**Background**

Small workshops and sign makers run CNC routers in wood, plastics and light metal, often for whole shifts. They need an air-cooled router spindle: a motor that carries the cutter itself and bolts to the router's Z plate. A small motor builder with its own machine shop will make 3,000 a year, as a middle-priced product.

**Goals**

- Give at least 700 W continuously at the cutter, above 20,000 rpm under load, in rooms up to 35 °C.
- Run-out in the collet socket at most 0.01 mm; rotor balanced to G2.5.
- Bear 150 N across and 100 N along the shaft at the nut's face, and 39 N m on the collet nut.
- Keep dust out of the motor (IP5X) and a 12 mm test finger off every moving part behind the cutter end.
- Let a dealer change the bearings without disturbing the wiring.

**Constraints**

- At most 290 mm long, 80 mm wide, 100 mm high from the Z plate, and 3.5 kg.
- Z plate: six M6 bolts in two rows 55 mm apart, at 47.5 mm pitch, reaching 12 mm into the spindle. Two 5 mm dowels stand 7 mm proud in one row, 70 mm apart, each 12.5 mm inside an end bolt.
- Cutters sit in ER16 collets (ISO 15488) under the M19 x 1 mini nut.
- The inverter gives three-phase 220 V at up to 400 Hz, with volts in proportion to frequency and no rotor feedback. It reads a PTC temperature sensor.
- Its cable arrives from the end away from the cutter, with a seven-contact round plug for a shell size 20 socket.
- Earth contact to body: at most 0.1 ohm.
- The maker's foundry keeps one general-purpose casting alloy and no pure metals; assembly is by hand at the bench.

# The design

**What the cutter and the inverter ask**

At 800 W, which leaves a margin over the 700 W asked, and about 22,500 rpm, the torque is 800 / 2,356 rad/s = 0.34 N m. That is small. The hard loads are the 150 N side force on an overhung shaft, the spanner's 39 N m and the heat.

At 400 Hz a two-pole field turns at 24,000 rpm. Four poles would give 12,000 rpm and miss the speed, unless a belt or gears were added. So the motor has two poles and its shaft carries the collet.

A magnet rotor would run cooler, but without rotor feedback it can fall out of step when the cutter jams. An induction rotor slips and recovers.

**Getting 0.34 N m from a 26.5 mm rotor**

The stator core is 50.08 mm across and 75 mm long, with a 27 mm bore. The rotor leaves a gap of 0.25 mm a side. The pull round its surface is 0.34 / (2 x 41.4 cm³) = 4.1 kPa, to be proved on a brake.

The twelve stator teeth are 2.1 mm wide and the yoke is 3.8 mm at its thinnest, behind the slots' corners. They work almost equally hard: 12 x 2.1 / π = 8.0 mm of tooth iron feeds 2 x 3.8 mm of yoke. Both cores are stamped from M270-35A sheet.

The rotor cage has 16 bars, skewed by one bar pitch and cast through the core. A380, the foundry's one alloy, conducts worse than pure aluminium, so the bars are deep: 4.7 mm, about 11 mm² each. The price is slip. At 22,500 rpm the cage loses 800 x 0.0625 / 0.9375 = 53 W.

**Cooling a motor that must stay shut**

Blowing air through the windings would cool best, but it would carry wood dust in. A separate electric fan needs two contacts. Earth, three phases and the sensor take six of the seven, so only one is left. The fan therefore sits on the shaft's tail.

It blows into ducts in an extruded 6063 housing, 68 x 55 x 135 mm. Each side has three ducts of 5.5 x 11 mm. They stop 10 mm below the axis because the M6 holes come up to 12 mm below it. A fourth duct a side would cut through those threads. The total is 358 mm². I would like 500 mm².

With an estimated 25 m³/h the air runs at 19 m/s. Losses estimated at 190 W warm it by 190 / 8.4 W/K = 23 K. The housing may run about 50 K above the room.

The stator is shrunk in with 0.08 mm of grip. At the tolerance limits 0.057 mm remains, and aluminium outgrows steel by 0.00055 mm per K on 50 mm, so the grip lasts about 100 K above fitting temperature. A PTC sensor in the rear end winding trips the inverter at 130 °C.

**Holding a cutter 50 mm in front of its bearing**

The nut's face lies 50.5 mm ahead of the foremost ball row. Two angular contact bearings, 20 x 37 x 9, stand back to back and fix the shaft both ways. Side by side, their rows would be 9 mm apart. If the pair took the whole moment, the front one would carry 150 x 59.5 / 9 = 992 N. A 10 mm spacer makes the spread 19 mm and cuts this to 150 x 69.5 / 19 = 549 N.

The rear bearing is a 10 x 26 x 8. Its outer ring slides as the shaft warms, and a wave spring loads it with 65 N. Its 26 mm outside passes through the 27 mm stator bore; the next size, 28 mm, would not. So the whole rotor comes out forward with the nose.

Both bearing seats are turned and ground from C45 steel. An aluminium nose 50 K warmer would open by 37 x 11e-6 x 50 = 0.02 mm more than the bearing.

The shaft is 42CrMo4. If only the foremost and rear bearings shared the side load, the rear one would carry 46 N. The weakest section, the 12.1 mm relief at the rotor's front end, would see 5.0 N m, or 29 MPa.

**Keeping dust out without rubbing**

At 24,000 rpm a lip seal heats and wears. Instead the front locknut carries a flinger behind the lip of the front cap, and the rear locknut runs in a plain hole. The gaps are 0.3 mm a side. Silicone closes the hole where the leads leave the motor.

**Fan, cover and fingers**

The fan and its cover are moulded in PA6-GF30. That asks for draft and even walls, and it forms blades and grille without machining. The widest grille opening is the 8 mm hole at the centre.

A steel disc clamps the fan and has six holes for balancing screws. The front locknut has six more, so the running rotor can be trimmed in two planes.

**Wiring in at the rear**

A die-cast A380 box sits on top at the rear, with its connector facing backward. The connector's flange clears the top of the fan cover by 1.5 mm. The box holds enough lead for the connector to come 45 mm out for hand soldering.

A clip grips the phase leads, so that a pull does not reach the winding and slack cannot slide down to the rotor. One earth wire runs from the connector to the housing, and a second bonds the painted box. A 1.5 mm nitrile gasket is squeezed to 1.2 mm, set by feet on the box.

**Bought parts**

Bearings, wave spring, collet, PTC sensor, connector, grommet, lead clip, terminals, lock washers, shrink tubes, rivets and screws are bought.

**Order of assembly**

1. Wind and varnish the stator, shrink it into the hot housing, draw out the leads and clip them. Rivet on the plate.
2. Cast the cage into the rotor core, shrink it on the shaft, then grind and balance.
3. Add the front bearings, spacers, locknut, nose and cap, then the rear bearing and its nut.
4. Slide this cartridge in from the front and screw the nose down.
5. Fit the rear seat with its spring, then the fan and disc. Trim the balance and add the cover.
6. Fit the earth wires, gasket and box. Solder the connector outside the box, push it home and close up.
7. Test the wiring, run in, and add collet and nut.

**Check against the brief**

- 700 W above 20,000 rpm: to be tested; 800 W at about 22,500 rpm is expected.
- Continuous running at 35 °C: to be tested. This is the main risk, because the ducts are small. Each could grow 2.2 mm wider within the 80 mm limit, at the cost of a new extrusion die and cover mould.
- Run-out 0.01 mm: to be tested. The socket is held to 0.005 mm; the bearings add theirs.
- Balance G2.5: to be tested on every spindle, with both trim planes open.
- 150 N and 100 N: to be tested, above all for bearing life. That must first be worked out for whole shifts, with preload and 196 to 549 N on the foremost row. The shaft sees only 29 MPa in bending.
- 39 N m on the nut: to be tested. The shaft's 16 mm flats see a peak of about 390 MPa, taking the pressure as rising evenly to the flat's edge.
- IP5X: to be tested. The running gaps are narrow but open. The rear one faces the fan's pressure; if dust gets in there, it needs a labyrinth too.
- Finger: met. Its tapered tip enters the widest opening, 8 mm across, by about 4 mm, and the fan's screw lies 6 mm in. The blades lie 4 mm in, behind 4 mm slots that stop the tip at about 2 mm.
- Bearings without rewiring: met for the wiring. Cover, fan and disc come off, then the rotor leaves forward. But the cap is ground to its own bearings, and how a dealer fits it to a new pair isn't worked out yet.
- Size: met, at 257 mm long (limit 290) and 73 mm wide (80) with the dust cap hanging open, and 87 mm high (100).
- Mass: met, 2.9 kg of the 3.5 kg allowed.
- Z plate: met. Threads are 13 mm deep for 12 mm of bolt and dowel holes 8 mm for 7 mm of pin, all at the plate's spacings.
- ER16 collet and M19 x 1 nut: met. The socket opens to 16 mm at 8° a side, and the shaft's thread is M19 x 1.
- Seven-contact plug from the rear: met, with one contact spare. The winding's turns and wire size aren't set yet: they must be worked out for 220 V at 400 Hz, then tested along with the output.
- Earth 0.1 ohm: to be tested on each spindle.
- Middle price: not costed. Parts, tools and bench hours at 3,000 a year have to be added up before release.

Two trade-offs remain. The fan slows with the shaft, so long heavy cuts at low speed can trip the sensor. And the A380 cage costs heat and speed that purer aluminium would save.

design.py (build123d, millimetres) builds the pieces and their assembly, and ends with product, the parts list, where each made piece names the folder of its shop programs. Its other words: bodies: what moves as one, the first standing still; joins: how the copies of a body hold; joints: a tree, each at 0 in the pose drawn; after: joints that move first; holds_by: the pair that keeps a setting, or hand, or load; flexible: thin and springy; stops: copies that meet at the end of a range; order: each copy with the way it comes from, and how far; show: about six seconds of the product at work; stands: false if it is held, hung or bolted down; mounted: what a wall, door or bench holds; comes_out: pulls right out; along: threaded on before the wire is fixed; part_of: the larger machine; in_place: wound, tied or threaded where it sits; limbs: a latch, tab or flap that bends as part of its piece; yearly: how many are made in a year; spec: the ratings, loads, sizes and flows of such a product; harnesses: wires and cables with their ends, holds and runs, cut to length; tolerances: datums, sizes and fits that matter, by piece. Part 1 of 2:

FILE: design.py
"""Air-cooled router spindle: 800 W, 220 V, 400 Hz, 24,000 rpm, ER16."""
from math import cos, radians, sin, sqrt, tan
from statistics import fmean

from build123d import *


# Sizes that end in _Y lie along the spindle, from the housing's rear face toward the tool.
# Turned outlines are lists of (diameter, z).
CLEAR = {2.5: 2.9, 3: 3.4, 4: 4.5}
PITCH = {2.5: 0.45, 3: 0.5, 4: 0.7, 6: 1}
FINE, EDGE, SLIP, REAM = 1, 0.5, 0.01, 0.2  # fine pitch, chamfer, spigot play, stock for a reamer
DRILL_ANGLE, DRAFT = 140, 2

# Housing
WIDTH, HEIGHT, LENGTH, BEVEL = 68, 55, 135, 1.5
AXIS_Z = HEIGHT / 2
REAR_BORE, STATOR_BORE = 49, 50
DUCTS, DUCT_W, DUCT_H, DUCT_R, DUCT_WALL = 3, 5.5, 11, 1, 1.5  # on each side
DUCT_X, DUCT_Z = (WIDTH - DUCT_W) / 2 - DUCT_WALL, AXIS_Z - (DUCTS * (DUCT_H + DUCT_WALL) + DUCT_WALL) / 2
RIB_X = 22.5
MOUNT_X, MOUNT_YS, MOUNT_DEPTH, SOLE_GAP, SOLE_H = 27.5, (20, 67.5, 115), 13, 40, 0.2  # six M6 in two milled soles
DOWEL_D, DOWEL_YS, DOWEL_DEPTH = 5, (32.5, 102.5), 8  # for the router's two dowels
LEAD_HOLE, LEAD_Y, GROMMET_BORE = 9, 10, 7
FIXING_X, FIXING_YS = 20, (17.5, 28.5)  # for the earth screws and the lead clip, where the wall is thick
NOSE_TAP, SEAT_TAP, BOX_TAP, RIVET_DEPTH = 9.5, 7, 9, 3

# Motor: two poles, 12 slots, 16 bars skewed by one pitch
CORE_Y, CORE_L, STATOR_ID, AIR_GAP = 33.5, 75, 27, 0.25
STATOR_GRIP, ROTOR_GRIP = 0.08, 0.02
SLOTS, TOOTH, SLOT_IN, SLOT_OUT, SLOT_R, SLOT_MOUTH = 12, 2.1, 14.1, 21, 1.2, 1.8
LINER, CUFF, WEDGE_T, WEDGE_H = 0.2, 2, 0.25, 3.5
COILS, COIL_ID, COIL_OD, HEAD_L, HEAD_R = 6, 29, 45, 18, 3
HEAD_ZS, HEAD_MIDDLE = (-CUFF - HEAD_L, CORE_L + CUFF), (COIL_ID + COIL_OD) / 4
HEAD_Y = CORE_Y + HEAD_ZS[0]
PAPER_R, PAPER_SHIFT, PAPER_ANGLE = 18.6, 4, 100
STATOR_OD, ROTOR_OD, ROTOR_ID = STATOR_BORE + STATOR_GRIP, STATOR_ID - 2 * AIR_GAP, 12.5
BARS, BAR_TIP, BAR_ROOT = 16, (11.3, 3), (9.2, 2.2)  # place and diameter of each round end
SKEW, RING_OD, RING_ID, RING_L = 360 / BARS, 26, 15.8, 10
PTC_D, PTC_L, PTC_SUNK = 3, 5, 4.5

# Bearings (bore, outside, width): ISO 15 sizes 71904 and 6000
FRONT_BEARING, REAR_BEARING = (20, 37, 9), (10, 26, 8)
FRONT_GRIP, REAR_GRIP = 0.002, 0.006  # the front pair is picked by its marked bores for 0.001 to 0.003 of grip
FRONT_Y, SPACER_L, REAR_Y = 140, 10, -5
OUTER_SPACER_L = SPACER_L - 0.006  # takes off the preload that the grip adds to the back-to-back pair
PAIR_END_Y = FRONT_Y + 2 * FRONT_BEARING[2] + SPACER_L
INNER_LAND, OUTER_LAND, ABUTMENT = 24, 33, 0.003  # the faces that clamp the pair's rings, and their run-out
INNER_SPACER, OUTER_SPACER = (FRONT_BEARING[0] + SLIP, INNER_LAND), (OUTER_LAND, 36.9)
SPRING_ID, SPRING_OD, SPRING_T, SPRING_ROOM, SPRING_SQUEEZE = 20, 25.4, 0.4, 2, 0.5

# Nose and front cap
NOSE_D, NOSE_L, FLANGE_D, FLANGE_AF, FLANGE_T = 50, 40, 66, 54, 8
NOSE_SPIGOT, NOSE_SCREWS = 4, (2 * RIB_X, 38)
RECESS_D, CAP_D, CAP_T, CAP_GAP, CAP_CIRCLE, CAP_SCREWS, CAP_TAP = 47.5, 47.2, 3.8, 0.03, 42, 6, 5.2
NOSE_END_Y, RECESS_L = LENGTH + NOSE_L, CAP_T + CAP_GAP
CAP_L = NOSE_END_Y - PAIR_END_Y
LOCK_D, LOCK_L, LOCK_AF, LOCK_FLAT, FLINGER_D, FLINGER_L, SEAL_GAP = 29, 11.5, 27, 4, 32.4, 3, 0.3

# Rear seat and locknut
SEAT_D, SEAT_AF, SEAT_T, SEAT_EAR, SEAT_SPIGOT, SEAT_SCREWS = 62, 50, 10, 5, 4, (35, 43)
SCALLOP_R, SCALLOPS = 8, (69, 24)
REAR_LOCK_D, REAR_LOCK_L, REAR_LOCK_AF = 14.8, 9, 13

# Two rings of M2.5 holes for balancing screws, in the front locknut and in the disc behind the fan
TRIM_HOLES, TRIM_DEPTH, FRONT_TRIM, REAR_TRIM = 6, 5, 24.5, 12.5
DISC_D, DISC_T, DISC_RECESS = 17, 4.5, 2.5

# ER16 collet and socket to ISO 15488; mini nut, M19 x 1
ER_MOUTH, ER_ANGLE, ER_SEAT_ANGLE, ER_THREAD, ER_THREAD_L = 16, 8, 30, 19, 13
COLLET_D, COLLET_L, COLLET_CONE, COLLET_NECK, COLLET_NECK_L, COLLET_OUT, SHANK = 17, 27.5, 4, 13.8, 2.7, 10.3, 6
COLLET_FACE = COLLET_D - 2 * COLLET_CONE * tan(radians(ER_SEAT_ANGLE))
NUT_D, NUT_L, NUT_Y, NUT_TURN = 22, 18, 196, 45
NUT_SLOTS, NUT_SLOT_W, NUT_SLOT_L, NUT_SLOT_ROOT = 6, 4.5, 3.5, 9
NUT_SLOT_R = 1.1  # the corners of each slot's closed end
NUT_LAND, NUT_RELIEF, LIP_Z, LIP_T, LIP_D, LIP_OFFSET, LIP_ROOM = 0.7, 19.2, 11.9, 1, 16.9, 1, 17.2
MOUTH_Y = NUT_Y + NUT_L - NUT_LAND - COLLET_OUT

# Shaft
TAIL_D, TAIL_AF, TAIL_Y, TAIL_TAP, CENTRE_D = 8, 7, -21.5, 8.5, 6.2
REAR_LAND, ROTOR_LAND, LEAD_IN, COLLAR_L, NECK_D = 12.2, 15, 2, 6, 18.5
SPANNER_AF, SPANNER_Y, SPANNER_L = 16, 181, 7
TOOL_BORE, TOOL_DEPTH, RELIEF_W = 10.2, 34, 1.5

# Fan
FAN_D, FAN_T, HUB_D, HUB_L, HUB_PLAY, BORE_DRAFT = 42, 2, 12.5, 6, 0.05, 0.6
BLADES, BLADE_T, BLADE_TOP, BLADE_EYE = 7, 1.6, 16.5, 31
FAN_Y = REAR_Y - REAR_LOCK_L
DISC_END_Y = FAN_Y - HUB_L - DISC_T

# Fan cover, measured from its rim
COVER_GAP, COVER_L, CONE_TOP, CONE_ANGLE = 0.2, 36.5, 34, 30
EYE_OD, EYE_ID, GRILLE_TOP, GRILLE_T = 44, 35, 34.5, 2.5
GRILLE_RINGS, GRILLE_BARS, GRILLE_PITCH, GRILLE_BAR = ((8, 13.5), (22.5, 27)), 4, 8, 2
COVER_SCREWS, COVER_SEAT, COUNTERBORE = 55, 20.5, 7.5
COVER_WALL, PILLAR_R, PILLAR_HOLE, INSIDE_R = 2, 4.4, 5.2, 0.8

# Terminal box
BOX_W, BOX_H, BOX_Y, BOX_FACE, BOX_SUNK, BOX_CHAMFER = 57, 30.5, 28.5, 28, 4.5, 1
BOX_WALL, BOX_BACK, BOX_PILLAR_R, FOOT_D, FOOT_HOLE, PORT_D, STOP_D = 2.4, 3, 4.8, 8, 6, 20, 5
BOSS_D, BOSS_L, BOSS_X, BOSS_Y, BOSS_TAP = 8, 9, -14.5, 8, 8  # for the box's earth screw, out of the leads' way
GASKET_W, GASKET_RIM, GASKET_R, RUBBER_T, SQUEEZED = 56, 3.2, 2, 1.5, 1.2  # rim and free thickness
BOX_Z = HEIGHT + SQUEEZED

# Seven-pin connector, shell size 20, and its dust cap
PLUG_Z, PLUG_FLANGE, PLUG_FLANGE_T, PLUG_CORNER, PLUG_SCREWS = 71, 29, 2, 3, 22
SHELL_D, SHELL_ID, SHELL_L, PIN_D, PIN_CIRCLE = 21, 18.5, 12, 1.5, 9
SLEEVE_D, SLEEVE_L, PIN_BACK = 19.6, 7, 12
PIN_MARKS = (4, 1, 2, 5, 7, 6, 3)  # the middle contact, then anticlockwise from the upper right
SOLDER_D, SOLDER_BORE, SOLDER_DEPTH = 2, 1.5, 4  # solder cups for 1 mm2 at most
STRAP_W, STRAP_R, STRAP_ANGLE, STRAP_RUN = 6.5, 10, 68, 17.5
LID_D, CUP_D, CUP_L, BEAD, TAB_W, TAB_REACH = 27.5, 24.5, 7.5, 0.5, 7, 22

# M4 ring terminals to DIN 46234 that earth the housing and the box
TAG_HOLE, TAG_EYE, TAG_L, TAG_T, TAG_BARREL, TAG_TURNS, WASHER_T = 4.3, 8, 12, 0.8, 1.8, (-135, -120), 0.5

# The leads, their clip and the shrink tubes over their solder cups
LEAD_ANGLE, LEAD_SLANT, LEAD_PITCH, SENSOR_PITCH = 30, [-0.8, -0.6, 0], 1.7, 1  # as they leave the coil head
LEAD_X, SENSOR_X, BED_Z = 1.5, -2.5, 53.5  # in the grommet
FORK_L, LEAD_FORK, SENSOR_FORK, PULL_OUT = 20, (1.5, 0), (-5, -1), 45  # behind the connector, which is soldered this far out
CLIP_BORE, CLIP_LINER, CLIP_T, CLIP_W, CLIP_REACH, CLIP_TURN = 3.8, 6, 0.5, 8, 9, -45  # the liner squeezes the 4 mm sleeve
SHRINK_BORES, SHRINK_L, SHRINK_T = (1.8, 1.2), 10, 0.25
# The loops in which their slack lies in the box: free length, then the way
LEAD_LOOP = [62, [21, 36, 60], [15, 47, 63], [8, 51, 69], [2, 44, 72]]
SENSOR_LOOP = [53, [-6, 16, 61], [-9, 30, 61], [-8, 41, 65]]
EARTH_LOOP = [90, [-4, 39, 58], [-4, 51, 65], [-3, 50, 79], [1, 38, 81], [4, 26, 77]]
BOND_LOOP = [75, [-11, 50, 61], [-17, 44, 65], [-20, 28, 64], [-18, 14, 67]]

# Rating plate
PLATE_W, PLATE_L, PLATE_T, PLATE_R, PLATE_Y = 47, 74, 0.5, 2, 96.5
PLATE_HOLE, RIVET_D, RIVETS = 2.4, 2, (41, 68)

UP = (Align.CENTER, Align.CENTER, Align.MIN)
DOWN = (Align.CENTER, Align.CENTER, Align.MAX)


def slope(angle):
    return tan(radians(angle))


def corners(across, along):
    return [(x * across / 2, y * along / 2) for x, y in ((1, 1), (-1, 1), (-1, -1), (1, -1))]


def circle_points(diameter, count, start=0):
    angles = [radians(start + 360 * k / count) for k in range(count)]
    return [(diameter / 2 * cos(a), diameter / 2 * sin(a)) for a in angles]


def half_section(outline):
    with BuildSketch(Plane.XZ) as section:
        Polygon(*[(d / 2, z) for d, z in outline], align=None)
    return section.sketch


def ring_section(inner, outer, start, end):
    return half_section([(inner, start), (outer, start), (outer, end), (inner, end)])


def drill_point(d):
    return d / 2 / slope(DRILL_ANGLE / 2)


def tap_drill(size, depth):
    """Diameter and full depth of the hole drilled for a blind thread."""
    return size - PITCH[size], depth + 1.6 * PITCH[size]


def blind_hole(d, depth, tapped=False):
    core, floor = tap_drill(d, depth) if tapped else (d, depth)
    with BuildPart() as hole:
        revolve(half_section([(0, 0), (0, -floor - drill_point(core)), (core, -floor), (core, 0)]))
        Cylinder(d / 2, depth, align=DOWN)
    return hole.part


def two_flats(across, start, length):
    with BuildPart() as waste:
        with Locations((0, 0, start)), PolarLocations(across / 2, 2, 90):
            Box(10, WIDTH, length, align=(Align.MIN, Align.CENTER, Align.MIN))
    return waste.part


BOX_SCREWS = corners(2 * RIB_X, 2 * RIB_X)
BOX_HOLES = [(x, BOX_Y + y) for x, y in BOX_SCREWS]
RIVET_HOLES = [(x, PLATE_Y + y) for x, y in corners(*RIVETS)]
MOUNT_HOLES = [(x, y) for y in MOUNT_YS for x in (-MOUNT_X, MOUNT_X)]
DOWEL_HOLES = [(MOUNT_X, y) for y in DOWEL_YS]
EARTH_HOLES, CLIP_HOLE = [(-FIXING_X, y) for y in FIXING_YS], (FIXING_X, FIXING_YS[0])
TOP_HOLES = [*BOX_HOLES, CLIP_HOLE, *EARTH_HOLES]
COVER_HOLES = [(-COVER_SCREWS / 2, 0), (COVER_SCREWS / 2, 0)]
CAP_HOLES = circle_points(CAP_CIRCLE, CAP_SCREWS)
PLUG_HOLES = corners(PLUG_SCREWS, PLUG_SCREWS)
PINS = [place for _, place in sorted(zip(PIN_MARKS, [(0, 0), *circle_points(PIN_CIRCLE, 6, 30)]))]

HOUSING_BORE = [(STATOR_BORE + 2 * EDGE, LENGTH), (STATOR_BORE, LENGTH - 1), (STATOR_BORE, CORE_Y),
                (REAR_BORE, CORE_Y), (REAR_BORE, EDGE), (REAR_BORE + 2 * EDGE, 0)]


def housing_section():
    with BuildSketch() as section:
        Rectangle(WIDTH, HEIGHT)
        chamfer(section.vertices(), BEVEL)
        with Locations((0, DUCT_Z)), GridLocations(2 * DUCT_X, DUCT_H + DUCT_WALL, 2, DUCTS):
            RectangleRounded(DUCT_W, DUCT_H, DUCT_R, mode=Mode.SUBTRACT)
    return section.sketch


def make_housing():
    top, front = Plane.XY.offset(AXIS_Z), Location((0, LENGTH, 0), (-90, 0, 0))
    under = Location((0, 0, -AXIS_Z), (0, 180, 0))
    with BuildPart() as housing:
        extrude(Plane.XZ * housing_section(), LENGTH, dir=(0, 1, 0))
        revolve(Rot(-90, 0, 0) * half_section([(0, LENGTH), *HOUSING_BORE, (0, 0)]), Axis.Y, mode=Mode.SUBTRACT)
        for face, places, size, depth in ((front, corners(*NOSE_SCREWS), 4, NOSE_TAP),
                                          (Plane.XZ, corners(*SEAT_SCREWS), 3, SEAT_TAP),
                                          (under, MOUNT_HOLES, 6, MOUNT_DEPTH),
                                          (top, TOP_HOLES, 4, BOX_TAP)):
            with Locations(face), Locations(*places):
                add(blind_hole(size, depth, tapped=True), mode=Mode.SUBTRACT)
        with Locations(top), Locations(*RIVET_HOLES):
            add(blind_hole(RIVET_D, RIVET_DEPTH), mode=Mode.SUBTRACT)
        with Locations((0, LEAD_Y, AXIS_Z)):
            Hole(LEAD_HOLE / 2, AXIS_Z)
        with Locations(under):
            Box(SOLE_GAP, LENGTH, SOLE_H, align=(Align.CENTER, Align.MIN, Align.MAX), mode=Mode.SUBTRACT)
            with Locations(*[(-x, y) for x, y in DOWEL_HOLES]):
                add(blind_hole(DOWEL_D - REAM, DOWEL_DEPTH + 1), mode=Mode.SUBTRACT)
                Hole(DOWEL_D / 2, DOWEL_DEPTH)
    return housing.part


SLOT_LEAN = 180 / SLOTS
LINER_EDGE = SLOT_IN + SLOT_R


def slot_flank(r, inset=0):
    """Half the width of a stator slot at r, between parallel-sided teeth."""
    return r * slope(SLOT_LEAN) - (TOOTH / 2 + inset) / cos(radians(SLOT_LEAN))


def slot_section(inset=0, mouth_inset=0):
    near, far = [(r, slot_flank(r, inset)) for r in (SLOT_IN + mouth_inset, SLOT_OUT - inset)]
    with BuildSketch() as slot:
        Polygon((near[0], -near[1]), (far[0], -far[1]), far, near, align=None)
        fillet(slot.vertices(), SLOT_R - inset)
    return slot.sketch


def lamination(bore, outside):
    with BuildSketch() as sheet:
        Circle(outside / 2)
        Circle(bore / 2, mode=Mode.SUBTRACT)
        with PolarLocations(0, SLOTS):
            add(slot_section(), mode=Mode.SUBTRACT)
        with PolarLocations(SLOT_IN, SLOTS):
            Rectangle(3, SLOT_MOUTH, mode=Mode.SUBTRACT)
    return sheet.sketch


def make_stator_core():
    with BuildPart() as core:
        extrude(lamination(STATOR_ID, STATOR_OD), CORE_L)
    return core.part


def make_slot_liner():
    with BuildPart() as liner:
        with BuildSketch(Plane.XY.offset(-CUFF)):
            add(slot_section())
            add(slot_section(LINER), mode=Mode.SUBTRACT)
            split(bisect_by=Plane.YZ.offset(LINER_EDGE), keep=Keep.TOP)
        extrude(amount=CORE_L + 2 * CUFF)
    return liner.part


def make_slot_wedge():
    # It shuts the slot under the tooth tips; its legs lap inside the liner.
    with BuildPart() as wedge:
        with BuildSketch(Plane.XY.offset(-CUFF)):
            add(slot_section(LINER))
            add(slot_section(LINER + WEDGE_T, WEDGE_T), mode=Mode.SUBTRACT)
            split(bisect_by=Plane.YZ.offset(SLOT_IN + WEDGE_H), keep=Keep.BOTTOM)
        extrude(amount=CORE_L + 2 * CUFF)
    return wedge.part


def make_phase_paper():
    with BuildPart() as paper:
        revolve(ring_section(2 * PAPER_R, 2 * (PAPER_R + LINER), 0, HEAD_L), revolution_arc=PAPER_ANGLE)
    return paper.part


# The coils' ends overlap like shingles, with a paper between each two.
PAPERS = [Location((0, 0, z), 360 * k / COILS) * Pos(0, PAPER_SHIFT) * Rot(0, 0, -PAPER_ANGLE / 2) for z in HEAD_ZS for k in range(COILS)]


def make_winding():
    # The heads include their lacing and glass tape
    with BuildPart() as coil_side:
        extrude(Pos(0, 0, -CUFF) * slot_section(LINER), CORE_L + 2 * CUFF)
        add(make_slot_wedge(), mode=Mode.SUBTRACT)
    with BuildPart() as winding:
        for z in HEAD_ZS:
            revolve(ring_section(COIL_ID, COIL_OD, z, z + HEAD_L))
        rims = winding.edges().group_by(Axis.Z)
        fillet(rims[0] + rims[-1], HEAD_R)
        with PolarLocations(0, SLOTS):
            add(coil_side.part)
        with Locations(*PAPERS):
            add(make_phase_paper(), mode=Mode.SUBTRACT)
        with Locations((0, -HEAD_MIDDLE, HEAD_ZS[0])):
            Hole(PTC_D / 2 + 0.05, PTC_SUNK)
    return winding.part


def rotor_bars():
    (tip, wide), (root, narrow) = BAR_TIP, BAR_ROOT
    lean = (wide - narrow) / 2 / (tip - root)
    outer, inner = [(r - lean * d / 2, sqrt(1 - lean ** 2) * d / 2) for r, d in (BAR_TIP, BAR_ROOT)]
    with BuildSketch() as drop:
        with BuildLine():
            ends = [ThreePointArc((x, y), (end, 0), (x, -y)) for (x, y), end in ((outer, tip + wide / 2), (inner, root - narrow / 2))]
            for side in (0, 1):
                Line(ends[0] @ side, ends[1] @ side)
        make_face()
    bar = Solid.extrude_linear_with_rotation(drop.face(), (0, 0, 0), (0, 0, CORE_L), SKEW)
    return [Rot(0, 0, 360 * k / BARS) * bar for k in range(BARS)]


def make_rotor_core():
    # With two poles the shaft is part of the yoke.
    with BuildPart() as core:
        Cylinder(ROTOR_OD / 2, CORE_L, align=UP)
        Hole(ROTOR_ID / 2)
        add(rotor_bars(), mode=Mode.SUBTRACT)
    return core.part


def end_rings():
    lean = 2 * RING_L * slope(DRAFT)
    with BuildPart() as ends:
        revolve(half_section([(RING_ID, 0), (RING_ID + 2 * lean, -RING_L), (RING_OD - lean, -RING_L), (RING_OD, 0)]))
        mirror(about=Plane.XY.offset(CORE_L / 2))
    return ends.part


def make_cage():
    with BuildPart() as cage:
        add(end_rings())
        add(rotor_bars())
    return cage.part


REAR_THREAD, FRONT_THREAD = REAR_BEARING[0], FRONT_BEARING[0]
REAR_JOURNAL, ROTOR_SEAT, FRONT_JOURNAL = REAR_THREAD + REAR_GRIP, ROTOR_ID + ROTOR_GRIP, FRONT_THREAD + FRONT_GRIP
REAR_SHOULDER_Y, CORE_END_Y = REAR_Y + REAR_BEARING[2], CORE_Y + CORE_L
ROOT, FAN_SEAT = 1.4 * FINE, TAIL_D - SLIP
# Threads: diameter, free end, end at the relief
SHAFT_THREADS = [(REAR_THREAD, FAN_Y + EDGE, REAR_Y + EDGE - RELIEF_W),
                 (FRONT_THREAD, PAIR_END_Y + LOCK_L + EDGE, PAIR_END_Y - EDGE + RELIEF_W),
                 (ER_THREAD, MOUTH_Y, MOUTH_Y - ER_THREAD_L)]
TAIL_END_Y, NECK_Y = SHAFT_THREADS[0][1], SHAFT_THREADS[1][1]
SHAFT_REAR = [(FAN_SEAT - 0.6, TAIL_Y), (FAN_SEAT, TAIL_Y + 0.3), (FAN_SEAT, TAIL_END_Y),
              (REAR_THREAD - ROOT, TAIL_END_Y), (REAR_THREAD, TAIL_END_Y + ROOT / 2), (REAR_THREAD, REAR_Y),
              (REAR_JOURNAL, REAR_Y + EDGE), (REAR_JOURNAL, REAR_SHOULDER_Y),
              (REAR_LAND, REAR_SHOULDER_Y), (REAR_LAND, CORE_Y - LEAD_IN), (ROTOR_SEAT, CORE_Y), (ROTOR_SEAT, CORE_END_Y),
              (ROTOR_LAND, CORE_END_Y), (ROTOR_LAND, FRONT_Y - 2 * COLLAR_L), (INNER_LAND, FRONT_Y - COLLAR_L)]
SHAFT_FRONT = [(ER_THREAD - ROOT, MOUTH_Y), (ER_THREAD, MOUTH_Y - ROOT / 2), (ER_THREAD, NECK_Y),
               (FRONT_THREAD, NECK_Y - EDGE), (FRONT_THREAD, PAIR_END_Y),
               (FRONT_JOURNAL, PAIR_END_Y - EDGE), (FRONT_JOURNAL, FRONT_Y), (INNER_LAND, FRONT_Y)]
# Reliefs for threading and grinding, and the neck: diameter, from, to
REAR_RELIEFS = [(d, y - RELIEF_W, y) for d, y in (
    (REAR_THREAD - ROOT, REAR_Y + EDGE), (REAR_THREAD - 0.4, REAR_SHOULDER_Y), (ROTOR_ID - 0.4, CORE_END_Y))]
FRONT_RELIEFS = [(NECK_D, NECK_Y, MOUTH_Y - ER_THREAD_L)] + [(d, y, y + RELIEF_W) for d, y in (
    (ER_THREAD - ROOT, MOUTH_Y - ER_THREAD_L - RELIEF_W), (FRONT_THREAD - ROOT, PAIR_END_Y - EDGE), (FRONT_THREAD - 0.4, FRONT_Y))]
SOCKET = [(ER_MOUTH, MOUTH_Y), (TOOL_BORE, MOUTH_Y - (ER_MOUTH - TOOL_BORE) / 2 / slope(ER_ANGLE))]


def make_shaft():
    with BuildPart() as shaft:
        centre = [(0, TAIL_Y + CENTRE_D / 2 / slope(30)), (CENTRE_D, TAIL_Y)]
        revolve(half_section([*centre, *SHAFT_REAR, *SHAFT_FRONT[::-1], *SOCKET, (0, SOCKET[1][1])]))
        for d, start, end in REAR_RELIEFS + FRONT_RELIEFS:
            revolve(ring_section(d, INNER_LAND + 1, start, end), mode=Mode.SUBTRACT)
        with Locations((0, 0, MOUTH_Y)):
            add(blind_hole(TOOL_BORE, TOOL_DEPTH), mode=Mode.SUBTRACT)
        with Locations(Location((0, 0, TAIL_Y), (180, 0, 0))):
            add(blind_hole(4, TAIL_TAP, tapped=True), mode=Mode.SUBTRACT)
        add(two_flats(SPANNER_AF, SPANNER_Y, SPANNER_L), mode=Mode.SUBTRACT)
        add(two_flats(TAIL_AF, TAIL_Y, TAIL_END_Y - TAIL_Y), mode=Mode.SUBTRACT)
    return shaft.part


NOSE_REGISTER = STATOR_BORE - SLIP
NOSE_BACK = [(NOSE_REGISTER - 2 * EDGE, -NOSE_SPIGOT), (NOSE_REGISTER, EDGE - NOSE_SPIGOT), (NOSE_REGISTER, 0), (FLANGE_D, 0)]
NOSE_FRONT = [(NOSE_D - 0.6, NOSE_L), (NOSE_D, NOSE_L - 0.3), (NOSE_D, FLANGE_T), (FLANGE_D, FLANGE_T)]
NOSE_BORE = [(RECESS_D, NOSE_L), (RECESS_D, NOSE_L - RECESS_L), (FRONT_BEARING[1] + 0.6, NOSE_L - RECESS_L),
             (FRONT_BEARING[1], NOSE_L - RECESS_L - EDGE), (FRONT_BEARING[1], FRONT_Y - LENGTH),
             (OUTER_LAND, FRONT_Y - LENGTH), (OUTER_LAND, -NOSE_SPIGOT)]


def make_nose():
    with BuildPart() as nose:
        revolve(half_section([*NOSE_BACK, *NOSE_FRONT[::-1], *NOSE_BORE]))
        Box(FLANGE_AF, FLANGE_AF, 3 * NOSE_L, mode=Mode.INTERSECT)
        with Locations(*corners(*NOSE_SCREWS)):
            Hole(CLEAR[4] / 2)
        with Locations((0, 0, NOSE_L - RECESS_L)), Locations(*CAP_HOLES):
            add(blind_hole(2.5, CAP_TAP, tapped=True), mode=Mode.SUBTRACT)
    return nose.part


CAP_SPIGOT, CAP_BORE = FRONT_BEARING[1] - 0.05, LOCK_D + 2 * SEAL_GAP
CAP_OUTSIDE = [(CAP_SPIGOT - 0.6, 0), (CAP_SPIGOT, 0.3), (CAP_SPIGOT, CAP_L - CAP_T), (CAP_D, CAP_L - CAP_T), (CAP_D, CAP_L)]
CAP_INSIDE = [(OUTER_LAND, 0), (OUTER_LAND, FLINGER_L + EDGE), (CAP_BORE, FLINGER_L + EDGE), (CAP_BORE, CAP_L)]


def make_front_cap():
    # Its spigot is ground to suit the bearings, so that the screws just close the gap under its plate and clamp the outer rings.
    with BuildPart() as cap:
        revolve(half_section([*CAP_OUTSIDE, *CAP_INSIDE[::-1]]))
        with Locations(*CAP_HOLES):
            Hole(CLEAR[2.5] / 2)
    return cap.part


LOCK_OUTSIDE = [(INNER_LAND, 0), (INNER_LAND, EDGE), (FLINGER_D, EDGE), (FLINGER_D, FLINGER_L),
                (LOCK_D, FLINGER_L), (LOCK_D, LOCK_L - EDGE), (LOCK_D - 2 * EDGE, LOCK_L)]
REAR_LOCK_OUTSIDE = [(REAR_LOCK_D - 0.6, 0), (REAR_LOCK_D, 0.3), (REAR_LOCK_D, REAR_LOCK_L)]


def make_front_locknut():
    # Its flinger runs behind the cap's lip as a labyrinth.
    with BuildPart() as nut:
        revolve(half_section([(FRONT_THREAD, 0), *LOCK_OUTSIDE, (FRONT_THREAD, LOCK_L)]))
        add(two_flats(LOCK_AF, LOCK_L - LOCK_FLAT, LOCK_FLAT), mode=Mode.SUBTRACT)
        with Locations((0, 0, LOCK_L)), PolarLocations(FRONT_TRIM / 2, TRIM_HOLES):
            add(blind_hole(2.5, TRIM_DEPTH, tapped=True), mode=Mode.SUBTRACT)
    return nut.part


def make_rear_locknut():
    with BuildPart() as nut:
        revolve(half_section([(REAR_THREAD, 0), *REAR_LOCK_OUTSIDE, (REAR_THREAD, REAR_LOCK_L)]))
        add(two_flats(REAR_LOCK_AF, REAR_LOCK_L - LOCK_FLAT, LOCK_FLAT), mode=Mode.SUBTRACT)
    return nut.part


def plain_ring(inner, outer, length):
    with BuildPart() as ring:
        revolve(ring_section(inner, outer, 0, length))
    return ring.part


def make_inner_spacer():
    return plain_ring(*INNER_SPACER, SPACER_L)


def make_outer_spacer():
    return plain_ring(*OUTER_SPACER, OUTER_SPACER_L)


SEAT_REGISTER, SEAT_HOLE = REAR_BORE - SLIP, REAR_LOCK_D + 2 * SEAL_GAP
SEAT_OUTSIDE = [(SEAT_REGISTER - 2 * EDGE, SEAT_SPIGOT), (SEAT_REGISTER, SEAT_SPIGOT - EDGE), (SEAT_REGISTER, 0),
                (SEAT_D, 0), (SEAT_D, 0.3 - SEAT_T), (SEAT_D - 0.6, -SEAT_T)]
SEAT_BORE = [(REAR_BEARING[1] + 2 * EDGE, SEAT_SPIGOT), (REAR_BEARING[1], SEAT_SPIGOT - EDGE),
             (REAR_BEARING[1], REAR_Y - SPRING_ROOM), (SEAT_HOLE, REAR_Y - SPRING_ROOM), (SEAT_HOLE, -SEAT_T)]


def make_rear_seat():
    # Air passes through the scallops and under the two ears that carry the fan cover.
    with BuildPart() as seat:
        revolve(half_section([*SEAT_OUTSIDE[::-1], *SEAT_BORE]))
        add(two_flats(SEAT_AF, -SEAT_T, SEAT_T), mode=Mode.SUBTRACT)
        add(two_flats(SEAT_AF, SEAT_EAR - SEAT_T, SEAT_T), rotation=(0, 0, 90), mode=Mode.SUBTRACT)
        with Locations(*corners(*SCALLOPS)):
            Hole(SCALLOP_R)
        with Locations(*corners(*SEAT_SCREWS)):
            Hole(CLEAR[3] / 2)
        with Locations(*COVER_HOLES):
            Hole(4 / 2)
    return seat.part


NUT_OUTSIDE = [(NUT_D - 2 * EDGE, 0), (NUT_D, EDGE), (NUT_D, NUT_L - 0.3), (NUT_D - 0.6, NUT_L)]
NUT_THREAD_L, CONE_Z = LIP_Z - 2 * FINE, LIP_Z + LIP_T + 1
NUT_CONE = [(COLLET_FACE + 2 * (NUT_L - NUT_LAND - z) * slope(ER_SEAT_ANGLE), z) for z in (CONE_Z, NUT_L - NUT_LAND)]


def make_collet_nut():
    with BuildPart() as slot:
        with BuildSketch(Plane.YZ), Locations((0, NUT_L)):
            RectangleRounded(NUT_SLOT_W, 2 * NUT_SLOT_L, NUT_SLOT_R)
        extrude(amount=NUT_D / 2)
    with BuildPart() as nut:
        revolve(half_section([(ER_THREAD, 0), *NUT_OUTSIDE, (COLLET_FACE, NUT_L), *NUT_CONE[::-1], (LIP_ROOM, CONE_Z),
                              (LIP_ROOM, LIP_Z + LIP_T), (0, LIP_Z + LIP_T), (0, LIP_Z), (ER_THREAD, LIP_Z)]))
        revolve(ring_section(0, NUT_RELIEF, NUT_THREAD_L, LIP_Z), mode=Mode.SUBTRACT)
        with Locations((LIP_OFFSET, 0, LIP_Z)):  # the off-centre lip draws the collet out
            Cylinder(LIP_D / 2, LIP_T, align=UP, mode=Mode.SUBTRACT)
        with PolarLocations(NUT_SLOT_ROOT, NUT_SLOTS):
            add(slot.part, mode=Mode.SUBTRACT)
    return nut.part


def make_fan():
    # The blades are low behind the grille's wide slots. The bore widens toward the side that goes on first.
    rib = HUB_L - EDGE
    with BuildPart() as fan:
        with BuildSketch(Plane.XY.offset(FAN_T)):
            with PolarLocations(TAIL_D / 2 + 1, BLADES):
                Rectangle(FAN_D / 2, BLADE_T, align=(Align.MIN, Align.CENTER))
        extrude(amount=BLADE_TOP, taper=1)
        revolve(half_section([(0, FAN_T), (FAN_D - 0.1, FAN_T), (FAN_D - 0.7, BLADE_TOP), (BLADE_EYE, BLADE_TOP),
                              (DISC_D + 2, rib), (0, rib)]), mode=Mode.INTERSECT)
        revolve(half_section([(0, 0), (FAN_D, 0), (FAN_D - 0.1, FAN_T), (HUB_D, FAN_T), (HUB_D - 0.2, HUB_L), (0, HUB_L)]))
        with BuildSketch():
            play = HUB_PLAY + 2 * HUB_L * slope(BORE_DRAFT)
            Circle((TAIL_D + play) / 2)
            Rectangle(HUB_D, TAIL_AF + play, mode=Mode.INTERSECT)
        extrude(amount=HUB_L, taper=BORE_DRAFT, mode=Mode.SUBTRACT)
    return fan.part


DISC_BORE = [(TAIL_D + 0.4, 0), (TAIL_D, 0.2), (TAIL_D, DISC_RECESS), (CLEAR[4], DISC_RECESS)]


def make_balance_disc():
    # Its recess centres it on the shaft's tail and stays clear of the tail's end, so that it clamps the fan.
    with BuildPart() as disc:
        revolve(half_section([*DISC_BORE, (CLEAR[4], DISC_T), (DISC_D, DISC_T), (DISC_D, 0)]))
        with PolarLocations(REAR_TRIM / 2, TRIM_HOLES):
            Hole(2.5 / 2)
    return disc.part


def bevelled(width, height, bevel):
    with BuildSketch() as outline:
        Rectangle(width, height)
        chamfer(outline.vertices(), bevel)
    return outline.sketch


def screw_well(mouth, foot, seat, top):
    """A drafted screw hole and its counterbore."""
    with BuildPart() as well:
        revolve(half_section([(0, foot), (mouth, foot), (CLEAR[4], seat), (COUNTERBORE, seat),
                              (COUNTERBORE + 2 * (top - seat) * slope(0.7), top), (0, top)]))
    return well.part


def cover_body(inset=0):
    """The drafted skirt under its cone; with an inset, the room inside."""
    top = CONE_TOP - inset / cos(radians(CONE_ANGLE))
    with BuildPart() as body:
        extrude(bevelled(WIDTH - 2 * inset, HEIGHT - 2 * inset, BEVEL), CONE_TOP + 1, taper=DRAFT)
        Cone(EYE_OD / 2 + top / slope(CONE_ANGLE), EYE_OD / 2, top, align=UP, mode=Mode.INTERSECT)
    return body.part


GRILLE_Z, PILLAR_Z = GRILLE_TOP - GRILLE_T, SEAT_T - COVER_GAP


def make_fan_cover():
    with BuildPart() as room:
        add(cover_body(COVER_WALL))
        rim = room.faces().filter_by(GeomType.CONE)[0].edges()
        fillet(rim.filter_by(GeomType.LINE, reverse=True).filter_by(GeomType.CIRCLE, reverse=True), INSIDE_R)
        with BuildSketch(Plane.XY.offset(PILLAR_Z)):
            with GridLocations(WIDTH, 0, 2, 1):
                SlotCenterToCenter(WIDTH - COVER_SCREWS, 2 * PILLAR_R)
        extrude(amount=CONE_TOP, taper=-DRAFT, mode=Mode.SUBTRACT)
    with BuildPart() as cover:
        add(cover_body())
        with Locations((0, 0, CONE_TOP)):
            Cone(EYE_OD / 2, EYE_OD / 2 - 0.2, COVER_L - CONE_TOP, align=UP)
        fillet(cover.edges().sort_by(Axis.Z)[-1], EDGE)
        add(room.part, mode=Mode.SUBTRACT)
        with Locations((0, 0, GRILLE_Z - 1)):
            Cone(EYE_ID / 2 - 0.2, EYE_ID / 2, COVER_L - GRILLE_Z + 1, align=UP, mode=Mode.SUBTRACT)
        with BuildSketch(Plane.XY.offset(GRILLE_Z)):
            for inner, outer in GRILLE_RINGS[::-1]:
                Circle(outer / 2)
                Circle(inner / 2, mode=Mode.SUBTRACT)
            with GridLocations(GRILLE_PITCH, 0, GRILLE_BARS, 1):
                Rectangle(GRILLE_BAR, EYE_OD)
            Circle(GRILLE_RINGS[0][0] / 2, mode=Mode.SUBTRACT)
            Circle(EYE_ID / 2 + 1, mode=Mode.INTERSECT)
        extrude(amount=GRILLE_T)
        with Locations(*COVER_HOLES):
            add(screw_well(PILLAR_HOLE, PILLAR_Z, COVER_SEAT, CONE_TOP), mode=Mode.SUBTRACT)
    return cover.part


PORT = Location((0, -BOX_FACE, PLUG_Z - BOX_Z), (90, 0, 0))
BOSS = Location((BOSS_X, BOSS_Y, BOX_H - BOX_WALL - BOSS_L), (180, 0, -90))


def box_room():
    side = BOX_W / 2 - BOX_WALL
    with BuildPart() as room:
        with BuildSketch() as plan:
            with Locations((0, side)):
                Rectangle(2 * side, side + BOX_FACE - BOX_BACK, align=(Align.CENTER, Align.MAX))
            with GridLocations(BOX_W, BOX_W, 2, 2):
                pillar = BOX_W - 2 * (RIB_X - BOX_PILLAR_R)
                RectangleRounded(pillar, pillar, BOX_PILLAR_R, mode=Mode.SUBTRACT)
            fillet([v for axis in (Axis.X, Axis.Y) for end in (0, -1) for v in plan.vertices().group_by(axis)[end]], GASKET_R)
        extrude(amount=BOX_H - BOX_WALL)
        draft(room.faces().sort_by(Axis.Z)[1:-1], Plane.XY, DRAFT)
        with Locations(BOSS.position):
            Cone(BOSS_D / 2, BOSS_D / 2 + BOSS_L * slope(DRAFT), BOSS_L, align=UP, mode=Mode.SUBTRACT)
        fillet(room.edges().group_by(Axis.Z)[-1], INSIDE_R)
    return room.part


def box_port():
    with BuildPart() as port:
        with Locations(PORT):
            Cone(PORT_D / 2 - 0.2, PORT_D / 2 + 0.4, 2 * BOX_BACK, align=DOWN)
    return port.part


def box_casting():
    # The connector's face stands upright; the other three lean in.
    # Feet and stops round the screws set the squeeze of the gasket and of the dust cap's pad.
    lean = BOX_H * slope(DRAFT)
    with BuildPart() as box:
        for z, inset in ((0, 0), (BOX_H, lean)):
            depth = BOX_FACE + BOX_W / 2 - inset
            with BuildSketch(Plane((0, depth / 2 - BOX_FACE, z))):
                add(bevelled(BOX_W - 2 * inset, depth, BEVEL))
        loft(ruled=True)
        chamfer(box.edges().group_by(Axis.Z)[-1], BOX_CHAMFER)
        add(box_room(), mode=Mode.SUBTRACT)
        add(box_port(), mode=Mode.SUBTRACT)
        with Locations(PORT), Locations(*PLUG_HOLES):
            Cone(STOP_D / 2, STOP_D / 2 - 0.1, SQUEEZED, align=UP)
        with Locations(*BOX_SCREWS):
            Cone(FOOT_D / 2 - 0.1, FOOT_D / 2, SQUEEZED, align=DOWN)
            add(screw_well(FOOT_HOLE, -SQUEEZED, BOX_H - BOX_SUNK, BOX_H), mode=Mode.SUBTRACT)
    return box.part


def make_terminal_box():
    with BuildPart() as box:
        add(box_casting())
        with Locations(PORT), Locations(*PLUG_HOLES):
            Hole(2.5 / 2, 2 * BOX_BACK)
        with Locations(BOSS):
            add(blind_hole(4, BOSS_TAP, tapped=True), mode=Mode.SUBTRACT)
    return box.part


WINDOW, EAR = GASKET_W / 2 - GASKET_RIM, RIB_X - FOOT_D / 2 - GASKET_R
GASKET_WINDOW = [(WINDOW, EAR), (EAR, EAR), (EAR, WINDOW), (-EAR, WINDOW), (-EAR, EAR), (-WINDOW, EAR)]
GASKET_WINDOW += [(-x, -y) for x, y in GASKET_WINDOW]


def make_box_gasket():
    # Like the dust cap's pad, it is drawn at its free thickness
    with BuildPart() as gasket:
        with BuildSketch() as outline:
            Rectangle(GASKET_W, GASKET_W)
            Polygon(*GASKET_WINDOW, mode=Mode.SUBTRACT)
            fillet(outline.vertices(), GASKET_R)
            with Locations(*BOX_SCREWS):
                Circle(FOOT_D / 2, mode=Mode.SUBTRACT)
        extrude(amount=RUBBER_T)
    return gasket.part


# The middle of the dust cap's pad, seen from its lid: along the strap, round the bend, and on.
PAD = Pos(STRAP_RUN, 0, STRAP_R) * Rot(0, -STRAP_ANGLE, 0) * Pos(PLUG_FLANGE / 2, 0, -STRAP_R)
LID_SHUT = (PAD * Pos(0, 0, SQUEEZED + SHELL_L + RUBBER_T)).position
LID_PIVOT = list((LID_SHUT + Vector(0, slope(STRAP_ANGLE / 2), 0).cross(LID_SHUT)) / 2)


def make_dust_cap():
    with BuildPart() as cap:
        with BuildSketch():
            Circle(LID_D / 2)
            Rectangle(STRAP_RUN, STRAP_W, align=(Align.MIN, Align.CENTER))
            with Locations((-TAB_REACH / 2, 0)):
                SlotOverall(TAB_REACH, TAB_W)
        extrude(amount=RUBBER_T)
        revolve(cap.faces().sort_by(Axis.X)[-1], Axis((STRAP_RUN, 0, STRAP_R), (0, -1, 0)), STRAP_ANGLE)
        with BuildSketch(PAD):
            RectangleRounded(PLUG_FLANGE, PLUG_FLANGE, PLUG_CORNER)
            Circle(PORT_D / 2, mode=Mode.SUBTRACT)
            with Locations(*PLUG_HOLES):
                Circle(STOP_D / 2, mode=Mode.SUBTRACT)
        extrude(amount=RUBBER_T)
        with BuildSketch(Plane.XZ) as cup:  # the bead in its mouth grips the connector's thread
            with Locations((CUP_D / 2, CUP_L)):
                Rectangle((CUP_D - SHELL_D) / 2, CUP_L - RUBBER_T, align=Align.MAX)
                Rectangle((CUP_D - SHELL_D) / 2 + BEAD, RUBBER_T, align=Align.MAX)
            fillet(cup.vertices().group_by(Axis.Y)[-1], EDGE)
        revolve()
    return cap.part


def make_rating_plate():
    with BuildPart() as plate:
        with BuildSketch():
            RectangleRounded(PLATE_W, PLATE_L, PLATE_R)
            with Locations(*corners(*RIVETS)):
                Circle(PLATE_HOLE / 2, mode=Mode.SUBTRACT)
        extrude(amount=PLATE_T)
    return plate.part


# Bought parts


def make_collet():
    head, back = COLLET_OUT - COLLET_CONE, COLLET_OUT - COLLET_L
    neck = head - COLLET_NECK_L
    with BuildPart() as collet:
        revolve(half_section([(SHANK, back), *[(ER_MOUTH + 2 * z * slope(ER_ANGLE), z) for z in (back, neck)], (COLLET_NECK, neck),
                              (COLLET_NECK, head), (COLLET_D, head), (COLLET_FACE, COLLET_OUT), (SHANK, COLLET_OUT)]))
        for start, z in ((0, back + 4), (30, back - 3)):
            with Locations((0, 0, z)), PolarLocations(COLLET_D / 2, 6, start):
                Box(COLLET_D - 2, 0.5, COLLET_L, align=UP, mode=Mode.SUBTRACT)
    return collet.part


def make_bearing_rings(bore, outside, width):
    # The row of balls is a bead on the outer ring that runs in the inner ring's groove
    track, ball, rings = bore + 0.32 * (outside - bore), (outside - bore) / 8, []
    for inner, outer, play, mode in ((bore, track, 0.02, Mode.SUBTRACT), (track + 0.6, outside, 0, Mode.ADD)):
        with BuildPart() as ring:
            revolve(ring_section(inner, outer, 0, width))
            chamfer(ring.edges().filter_by(GeomType.CIRCLE), 0.3)
            with Locations((0, 0, width / 2)):
                Torus((bore + outside) / 4, ball + play, mode=mode)
        rings.append(ring.part)
    return rings


def make_wave_spring():
    # Drawn at its free height, into the seat and the outer ring that squeeze it
    rise = (SPRING_ROOM + SPRING_SQUEEZE - SPRING_T) / 2
    with BuildLine() as rims:
        for d in (SPRING_ID, SPRING_OD):
            Spline([(x, y, rise * (1 - cos(radians(45 * k)))) for k, (x, y) in enumerate(circle_points(d, 24))], periodic=True)
    with BuildPart() as spring:
        add(Solid.extrude(Face.make_surface_from_curves(*rims.edges()), (0, 0, SPRING_T)))
    return spring.part


def make_connector_shell():
    with BuildPart() as shell:
        with BuildSketch():
            RectangleRounded(PLUG_FLANGE, PLUG_FLANGE, PLUG_CORNER)
            with Locations(*PLUG_HOLES):
                Circle(CLEAR[2.5] / 2, mode=Mode.SUBTRACT)
        extrude(amount=PLUG_FLANGE_T)
        crests = [(SHELL_D - 0.8 * (k % 2 == 0), SHELL_L - FINE * k / 2) for k in range(12, -1, -1)]  # M21 x 1 thread as rings
        revolve(half_section([(0, -SLEEVE_L), (SLEEVE_D, -SLEEVE_L), (SLEEVE_D, 0), (SHELL_D, 0), (SHELL_D, 4.5),
                              (SHELL_D - 0.8, 5), *crests, (0, SHELL_L)]))
        Hole(SHELL_ID / 2)
        for angle in (105, 145, 230, 255):  # keys
            with Locations((0, 0, PLUG_FLANGE_T)), PolarLocations(SHELL_ID / 2, 1, angle):
                Box(1.2, 2, SHELL_L - PLUG_FLANGE_T, align=UP)
    return shell.part


def make_connector_insulator():
    with BuildPart() as insulator:
        revolve(ring_section(0, SHELL_ID, -SLEEVE_L, PLUG_FLANGE_T))
        with Locations(*PINS):
            Hole(PIN_D / 2)
    return insulator.part


def make_connector_pin():
    with BuildPart() as pin:
        revolve(ring_section(0, PIN_D, -PIN_BACK, SHELL_L - 1.5))
        fillet(pin.edges().sort_by(Axis.Z)[-1], 0.6)
        revolve(ring_section(0, SOLDER_D, -PIN_BACK, -SLEEVE_L))
        revolve(ring_section(0, SOLDER_BORE, -PIN_BACK, SOLDER_DEPTH - PIN_BACK), mode=Mode.SUBTRACT)
    return pin.part


def make_shrink_tube(bore):
    # As shrunk: from the insulator over the solder cup and onto the wire's insulation.
    inside = [(SOLDER_D, -SLEEVE_L), (SOLDER_D, -PIN_BACK), (bore, -PIN_BACK - 1), (bore, -SLEEVE_L - SHRINK_L)]
    with BuildPart() as tube:
        revolve(half_section([*inside, *[(d + 2 * SHRINK_T, z) for d, z in inside[::-1]]]))
    return tube.part


CLIP_EYE = Location((-CLIP_REACH, 0, CLIP_LINER / 2 + CLIP_T), (-90, 0, 0))


def make_clip_band():
    # The band's two ends lie on each other under the screw.
    with BuildPart() as band:
        Cylinder(CLIP_W / 2, 2 * CLIP_T, align=UP)
        Box(CLIP_REACH, CLIP_W, 2 * CLIP_T, align=(Align.MAX, Align.CENTER, Align.MIN))
        Hole(CLEAR[4] / 2)
        with Locations(CLIP_EYE):
            Cylinder(CLIP_LINER / 2 + CLIP_T, CLIP_W)
            Cylinder(CLIP_LINER / 2, CLIP_W, mode=Mode.SUBTRACT)
    return band.part


def make_clip_liner():
    with BuildPart() as liner:
        Cylinder(CLIP_LINER / 2, CLIP_W + 2 * EDGE)
        Hole(CLIP_BORE / 2)
    return liner.part


def make_grommet():
    with BuildPart() as grommet:
        revolve(half_section([(GROMMET_BORE, -4.6), (LEAD_HOLE, -4.6), (LEAD_HOLE + 1.2, -3.6), (LEAD_HOLE, -3.6),
                              (LEAD_HOLE, 0), (12, 0), (11, 1.5), (GROMMET_BORE, 1.5)]))
    return grommet.part


def make_tag():
    with BuildPart() as tag:
        Cylinder(TAG_EYE / 2, TAG_T, align=UP)
        Box(TAG_L, 3.5, TAG_T, align=(Align.MAX, Align.CENTER, Align.MIN))
        with Locations((2.5 - TAG_L, 0, TAG_BARREL)):
            Cylinder(1.6, 5, rotation=(0, 90, 0))
        Hole(TAG_HOLE / 2)
    return tag.part


def make_rivet():
    with BuildPart() as rivet:
        Cylinder(1.8, 1.2, align=UP)
        fillet(rivet.edges().sort_by(Axis.Z)[-1], 1.1)
        Cylinder(RIVET_D / 2, 3, align=DOWN)
    return rivet.part


def make_screw(size, length, head, height, edge, key=None):
    """A screw with a hexagon socket, or without a key size a cross recess."""
    with BuildPart() as screw:
        Cylinder(head / 2, height, align=UP)
        fillet(screw.edges().sort_by(Axis.Z)[-1], edge)
        Cylinder(size / 2, length, align=DOWN)
        chamfer(screw.edges().sort_by(Axis.Z)[0], 0.12 * size)
        with BuildSketch(Plane.XY.offset(height)):
            if key:
                RegularPolygon(key / 2, 6, major_radius=False)
            else:
                Rectangle(0.55 * head, 0.7)
                Rectangle(0.7, 0.55 * head)
        extrude(amount=-0.55 * height, mode=Mode.SUBTRACT)
    return screw.part


def make_set_screw(size, length, key):
    with BuildPart() as screw:
        Cylinder(size / 2, length, align=DOWN)
        chamfer(screw.edges().sort_by(Axis.Z)[0], 0.12 * size)
        with BuildSketch():
            RegularPolygon(key / 2, 6, major_radius=False)
        extrude(amount=-0.4 * length, mode=Mode.SUBTRACT)
    return screw.part


def forward(y, x=0, z=0, turn=0):
    """A place beside the spindle's axis, with the piece's z toward the tool."""
    return Location((x, y, AXIS_Z + z), (-90, 0, turn))


def backward(y, x=0, z=0):
    return Location((x, y, AXIS_Z + z), (90, 0, 0))


BOX = Pos(0, BOX_Y, BOX_Z)
PLUG = BOX * PORT * Pos(0, 0, SQUEEZED)
CONTACTS = [PLUG * Pos(x, y) for x, y in PINS]
EARTH_POINTS = [*[Location((*hole, HEIGHT), turn) for hole, turn in zip(EARTH_HOLES, TAG_TURNS)], BOX * BOSS]
CLIP = Location((*CLIP_HOLE, HEIGHT), CLIP_TURN)
LEAD_EXIT = forward(HEAD_Y, turn=LEAD_ANGLE) * Pos(0, -HEAD_MIDDLE)
PTC = backward(HEAD_Y + PTC_SUNK, 0, HEAD_MIDDLE)


if __name__ == "__main__":
    pair = [forward(FRONT_Y), forward(PAIR_END_Y - FRONT_BEARING[2])]
    front_inner, front_outer = make_bearing_rings(*FRONT_BEARING)
    rear_inner, rear_outer = make_bearing_rings(*REAR_BEARING)
    m4 = {length: make_screw(4, length, 7, 4, 0.4, 3) for length in (8, 10, 16, 35)}
    seat_screw = make_screw(3, 16, 5.5, 3, 0.3, 2.5)
    cap_screw, plug_screw = make_screw(2.5, 8, 4.7, 1.4, 1.1, 1.5), make_screw(2.5, 8, 5, 2.1, 1.1)
    slots = [forward(CORE_Y, turn=360 * k / SLOTS) for k in range(SLOTS)]
    liner, wedge, paper = make_slot_liner(), make_slot_wedge(), make_phase_paper()

    pin, rivet, trim_screw = make_connector_pin(), make_rivet(), make_set_screw(2.5, 3, 1.3)
    tag, washer = make_tag(), plain_ring(TAG_HOLE, TAG_EYE, WASHER_T)
    lead_tube, sensor_tube = map(make_shrink_tube, SHRINK_BORES)
    assembly = Compound(children=[
        Pos(0, 0, AXIS_Z) * make_housing(),  # Housing-1
        forward(CORE_Y) * make_stator_core(),  # Stator core-1
        *[place * liner for place in slots],  # Slot liner
        *[place * wedge for place in slots],  # Slot wedge
        *[forward(CORE_Y) * place * paper for place in PAPERS],  # Phase paper
        forward(CORE_Y) * make_winding(),  # Winding-1
        PTC * plain_ring(0, PTC_D, PTC_L),  # Thermistor-1
        forward(0) * make_shaft(),  # Shaft-1
        forward(CORE_Y) * make_rotor_core(),  # Rotor core-1
        forward(CORE_Y) * make_cage(),  # Cage-1
        *[place * front_inner for place in pair],  # Front bearing inner ring
        *[place * front_outer for place in pair],  # Front bearing outer ring
        forward(FRONT_Y + FRONT_BEARING[2]) * make_inner_spacer(),  # Inner spacer-1
        forward(FRONT_Y + FRONT_BEARING[2]) * make_outer_spacer(),  # Outer spacer-1
        forward(PAIR_END_Y) * make_front_locknut(),  # Front locknut-1
        forward(LENGTH) * make_nose(),  # Nose-1
        *[forward(LENGTH + FLANGE_T, x, z) * m4[16] for x, z in corners(*NOSE_SCREWS)],  # Nose screw, thread lock
        forward(PAIR_END_Y) * make_front_cap(),  # Front cap-1
        *[forward(NOSE_END_Y, x, z) * cap_screw for x, z in CAP_HOLES],  # Cap screw, thread lock
        forward(MOUTH_Y) * make_collet(),  # Collet-1
        forward(NUT_Y, turn=NUT_TURN) * make_collet_nut(),  # Collet nut-1
        forward(REAR_Y) * rear_inner,  # Rear bearing inner ring-1
        forward(REAR_Y) * rear_outer,  # Rear bearing outer ring-1
        backward(REAR_Y) * make_rear_locknut(),  # Rear locknut-1
        forward(REAR_Y - SPRING_ROOM - SPRING_SQUEEZE / 2) * make_wave_spring(),  # Wave spring-1
        forward(0) * make_rear_seat(),  # Rear seat-1
        *[backward(-SEAT_T, x, z) * seat_screw for x, z in corners(*SEAT_SCREWS)],  # Seat screw, thread lock
        backward(FAN_Y) * make_fan(),  # Fan-1
        backward(FAN_Y - HUB_L) * make_balance_disc(),  # Balance disc-1
        backward(DISC_END_Y) * m4[10],  # Fan screw, thread lock-1
        forward(PAIR_END_Y + LOCK_L, FRONT_TRIM / 2) * trim_screw,  # Balancing screw, thread lock-1
        backward(DISC_END_Y, REAR_TRIM / 2) * trim_screw,  # Balancing screw, thread lock-2
        backward(-COVER_GAP) * make_fan_cover(),  # Fan cover-1
        *[backward(-COVER_GAP - COVER_SEAT, x, z) * m4[16] for x, z in COVER_HOLES],  # Cover screw, thread lock
        Pos(0, LEAD_Y, HEIGHT) * make_grommet(),  # Grommet-1
        CLIP * make_clip_band(),  # Lead clip-1
        CLIP * CLIP_EYE * make_clip_liner(),  # Lead clip liner-1
        CLIP * Pos(0, 0, 2 * CLIP_T) * m4[8],  # Clip screw, thread lock-1
        *[place * tag for place in EARTH_POINTS],  # Earth tag
        *[place * Pos(0, 0, TAG_T) * washer for place in EARTH_POINTS],  # Earth lock washer
        *[place * Pos(0, 0, TAG_T + WASHER_T) * m4[8] for place in EARTH_POINTS],  # Earth screw
        Pos(0, BOX_Y, HEIGHT) * make_box_gasket(),  # Box gasket-1
        BOX * make_terminal_box(),  # Terminal box-1
        *[Pos(x, y, BOX_Z + BOX_H - BOX_SUNK) * m4[35] for x, y in BOX_HOLES],  # Box screw, thread lock
        BOX * PORT * PAD.inverse() * make_dust_cap(),  # Dust cap-1
        PLUG * make_connector_shell(),  # Connector shell-1
        PLUG * make_connector_insulator(),  # Connector insulator-1
        *[place * pin for place in CONTACTS],  # Connector pin
        *[place * lead_tube for place in CONTACTS[:4]],  # Lead shrink tube
        *[place * sensor_tube for place in CONTACTS[4:6]],  # Thin shrink tube
        *[PLUG * Pos(x, y, PLUG_FLANGE_T) * plug_screw for x, y in PLUG_HOLES],  # Connector screw, thread lock
        Pos(0, PLATE_Y, HEIGHT) * make_rating_plate(),  # Rating plate-1
        *[Pos(x, y, HEIGHT + PLATE_T) * rivet for x, y in RIVET_HOLES],  # Drive rivet
    ])


def copies(name, count):
    return [f"{name}-{k + 1}" for k in range(count)]


def rings(bearing, k=1):
    return [f"{bearing} inner ring-{k}", f"{bearing} outer ring-{k}"]


def made(folder, material, finish, **more):
    return {"folder": folder, "material": material, "finish": finish, **more}


def thread(male, d, start, end):
    return {"male": male, "d": d, "pitch": FINE, "from": [0, 0, start], "to": [0, 0, end]}
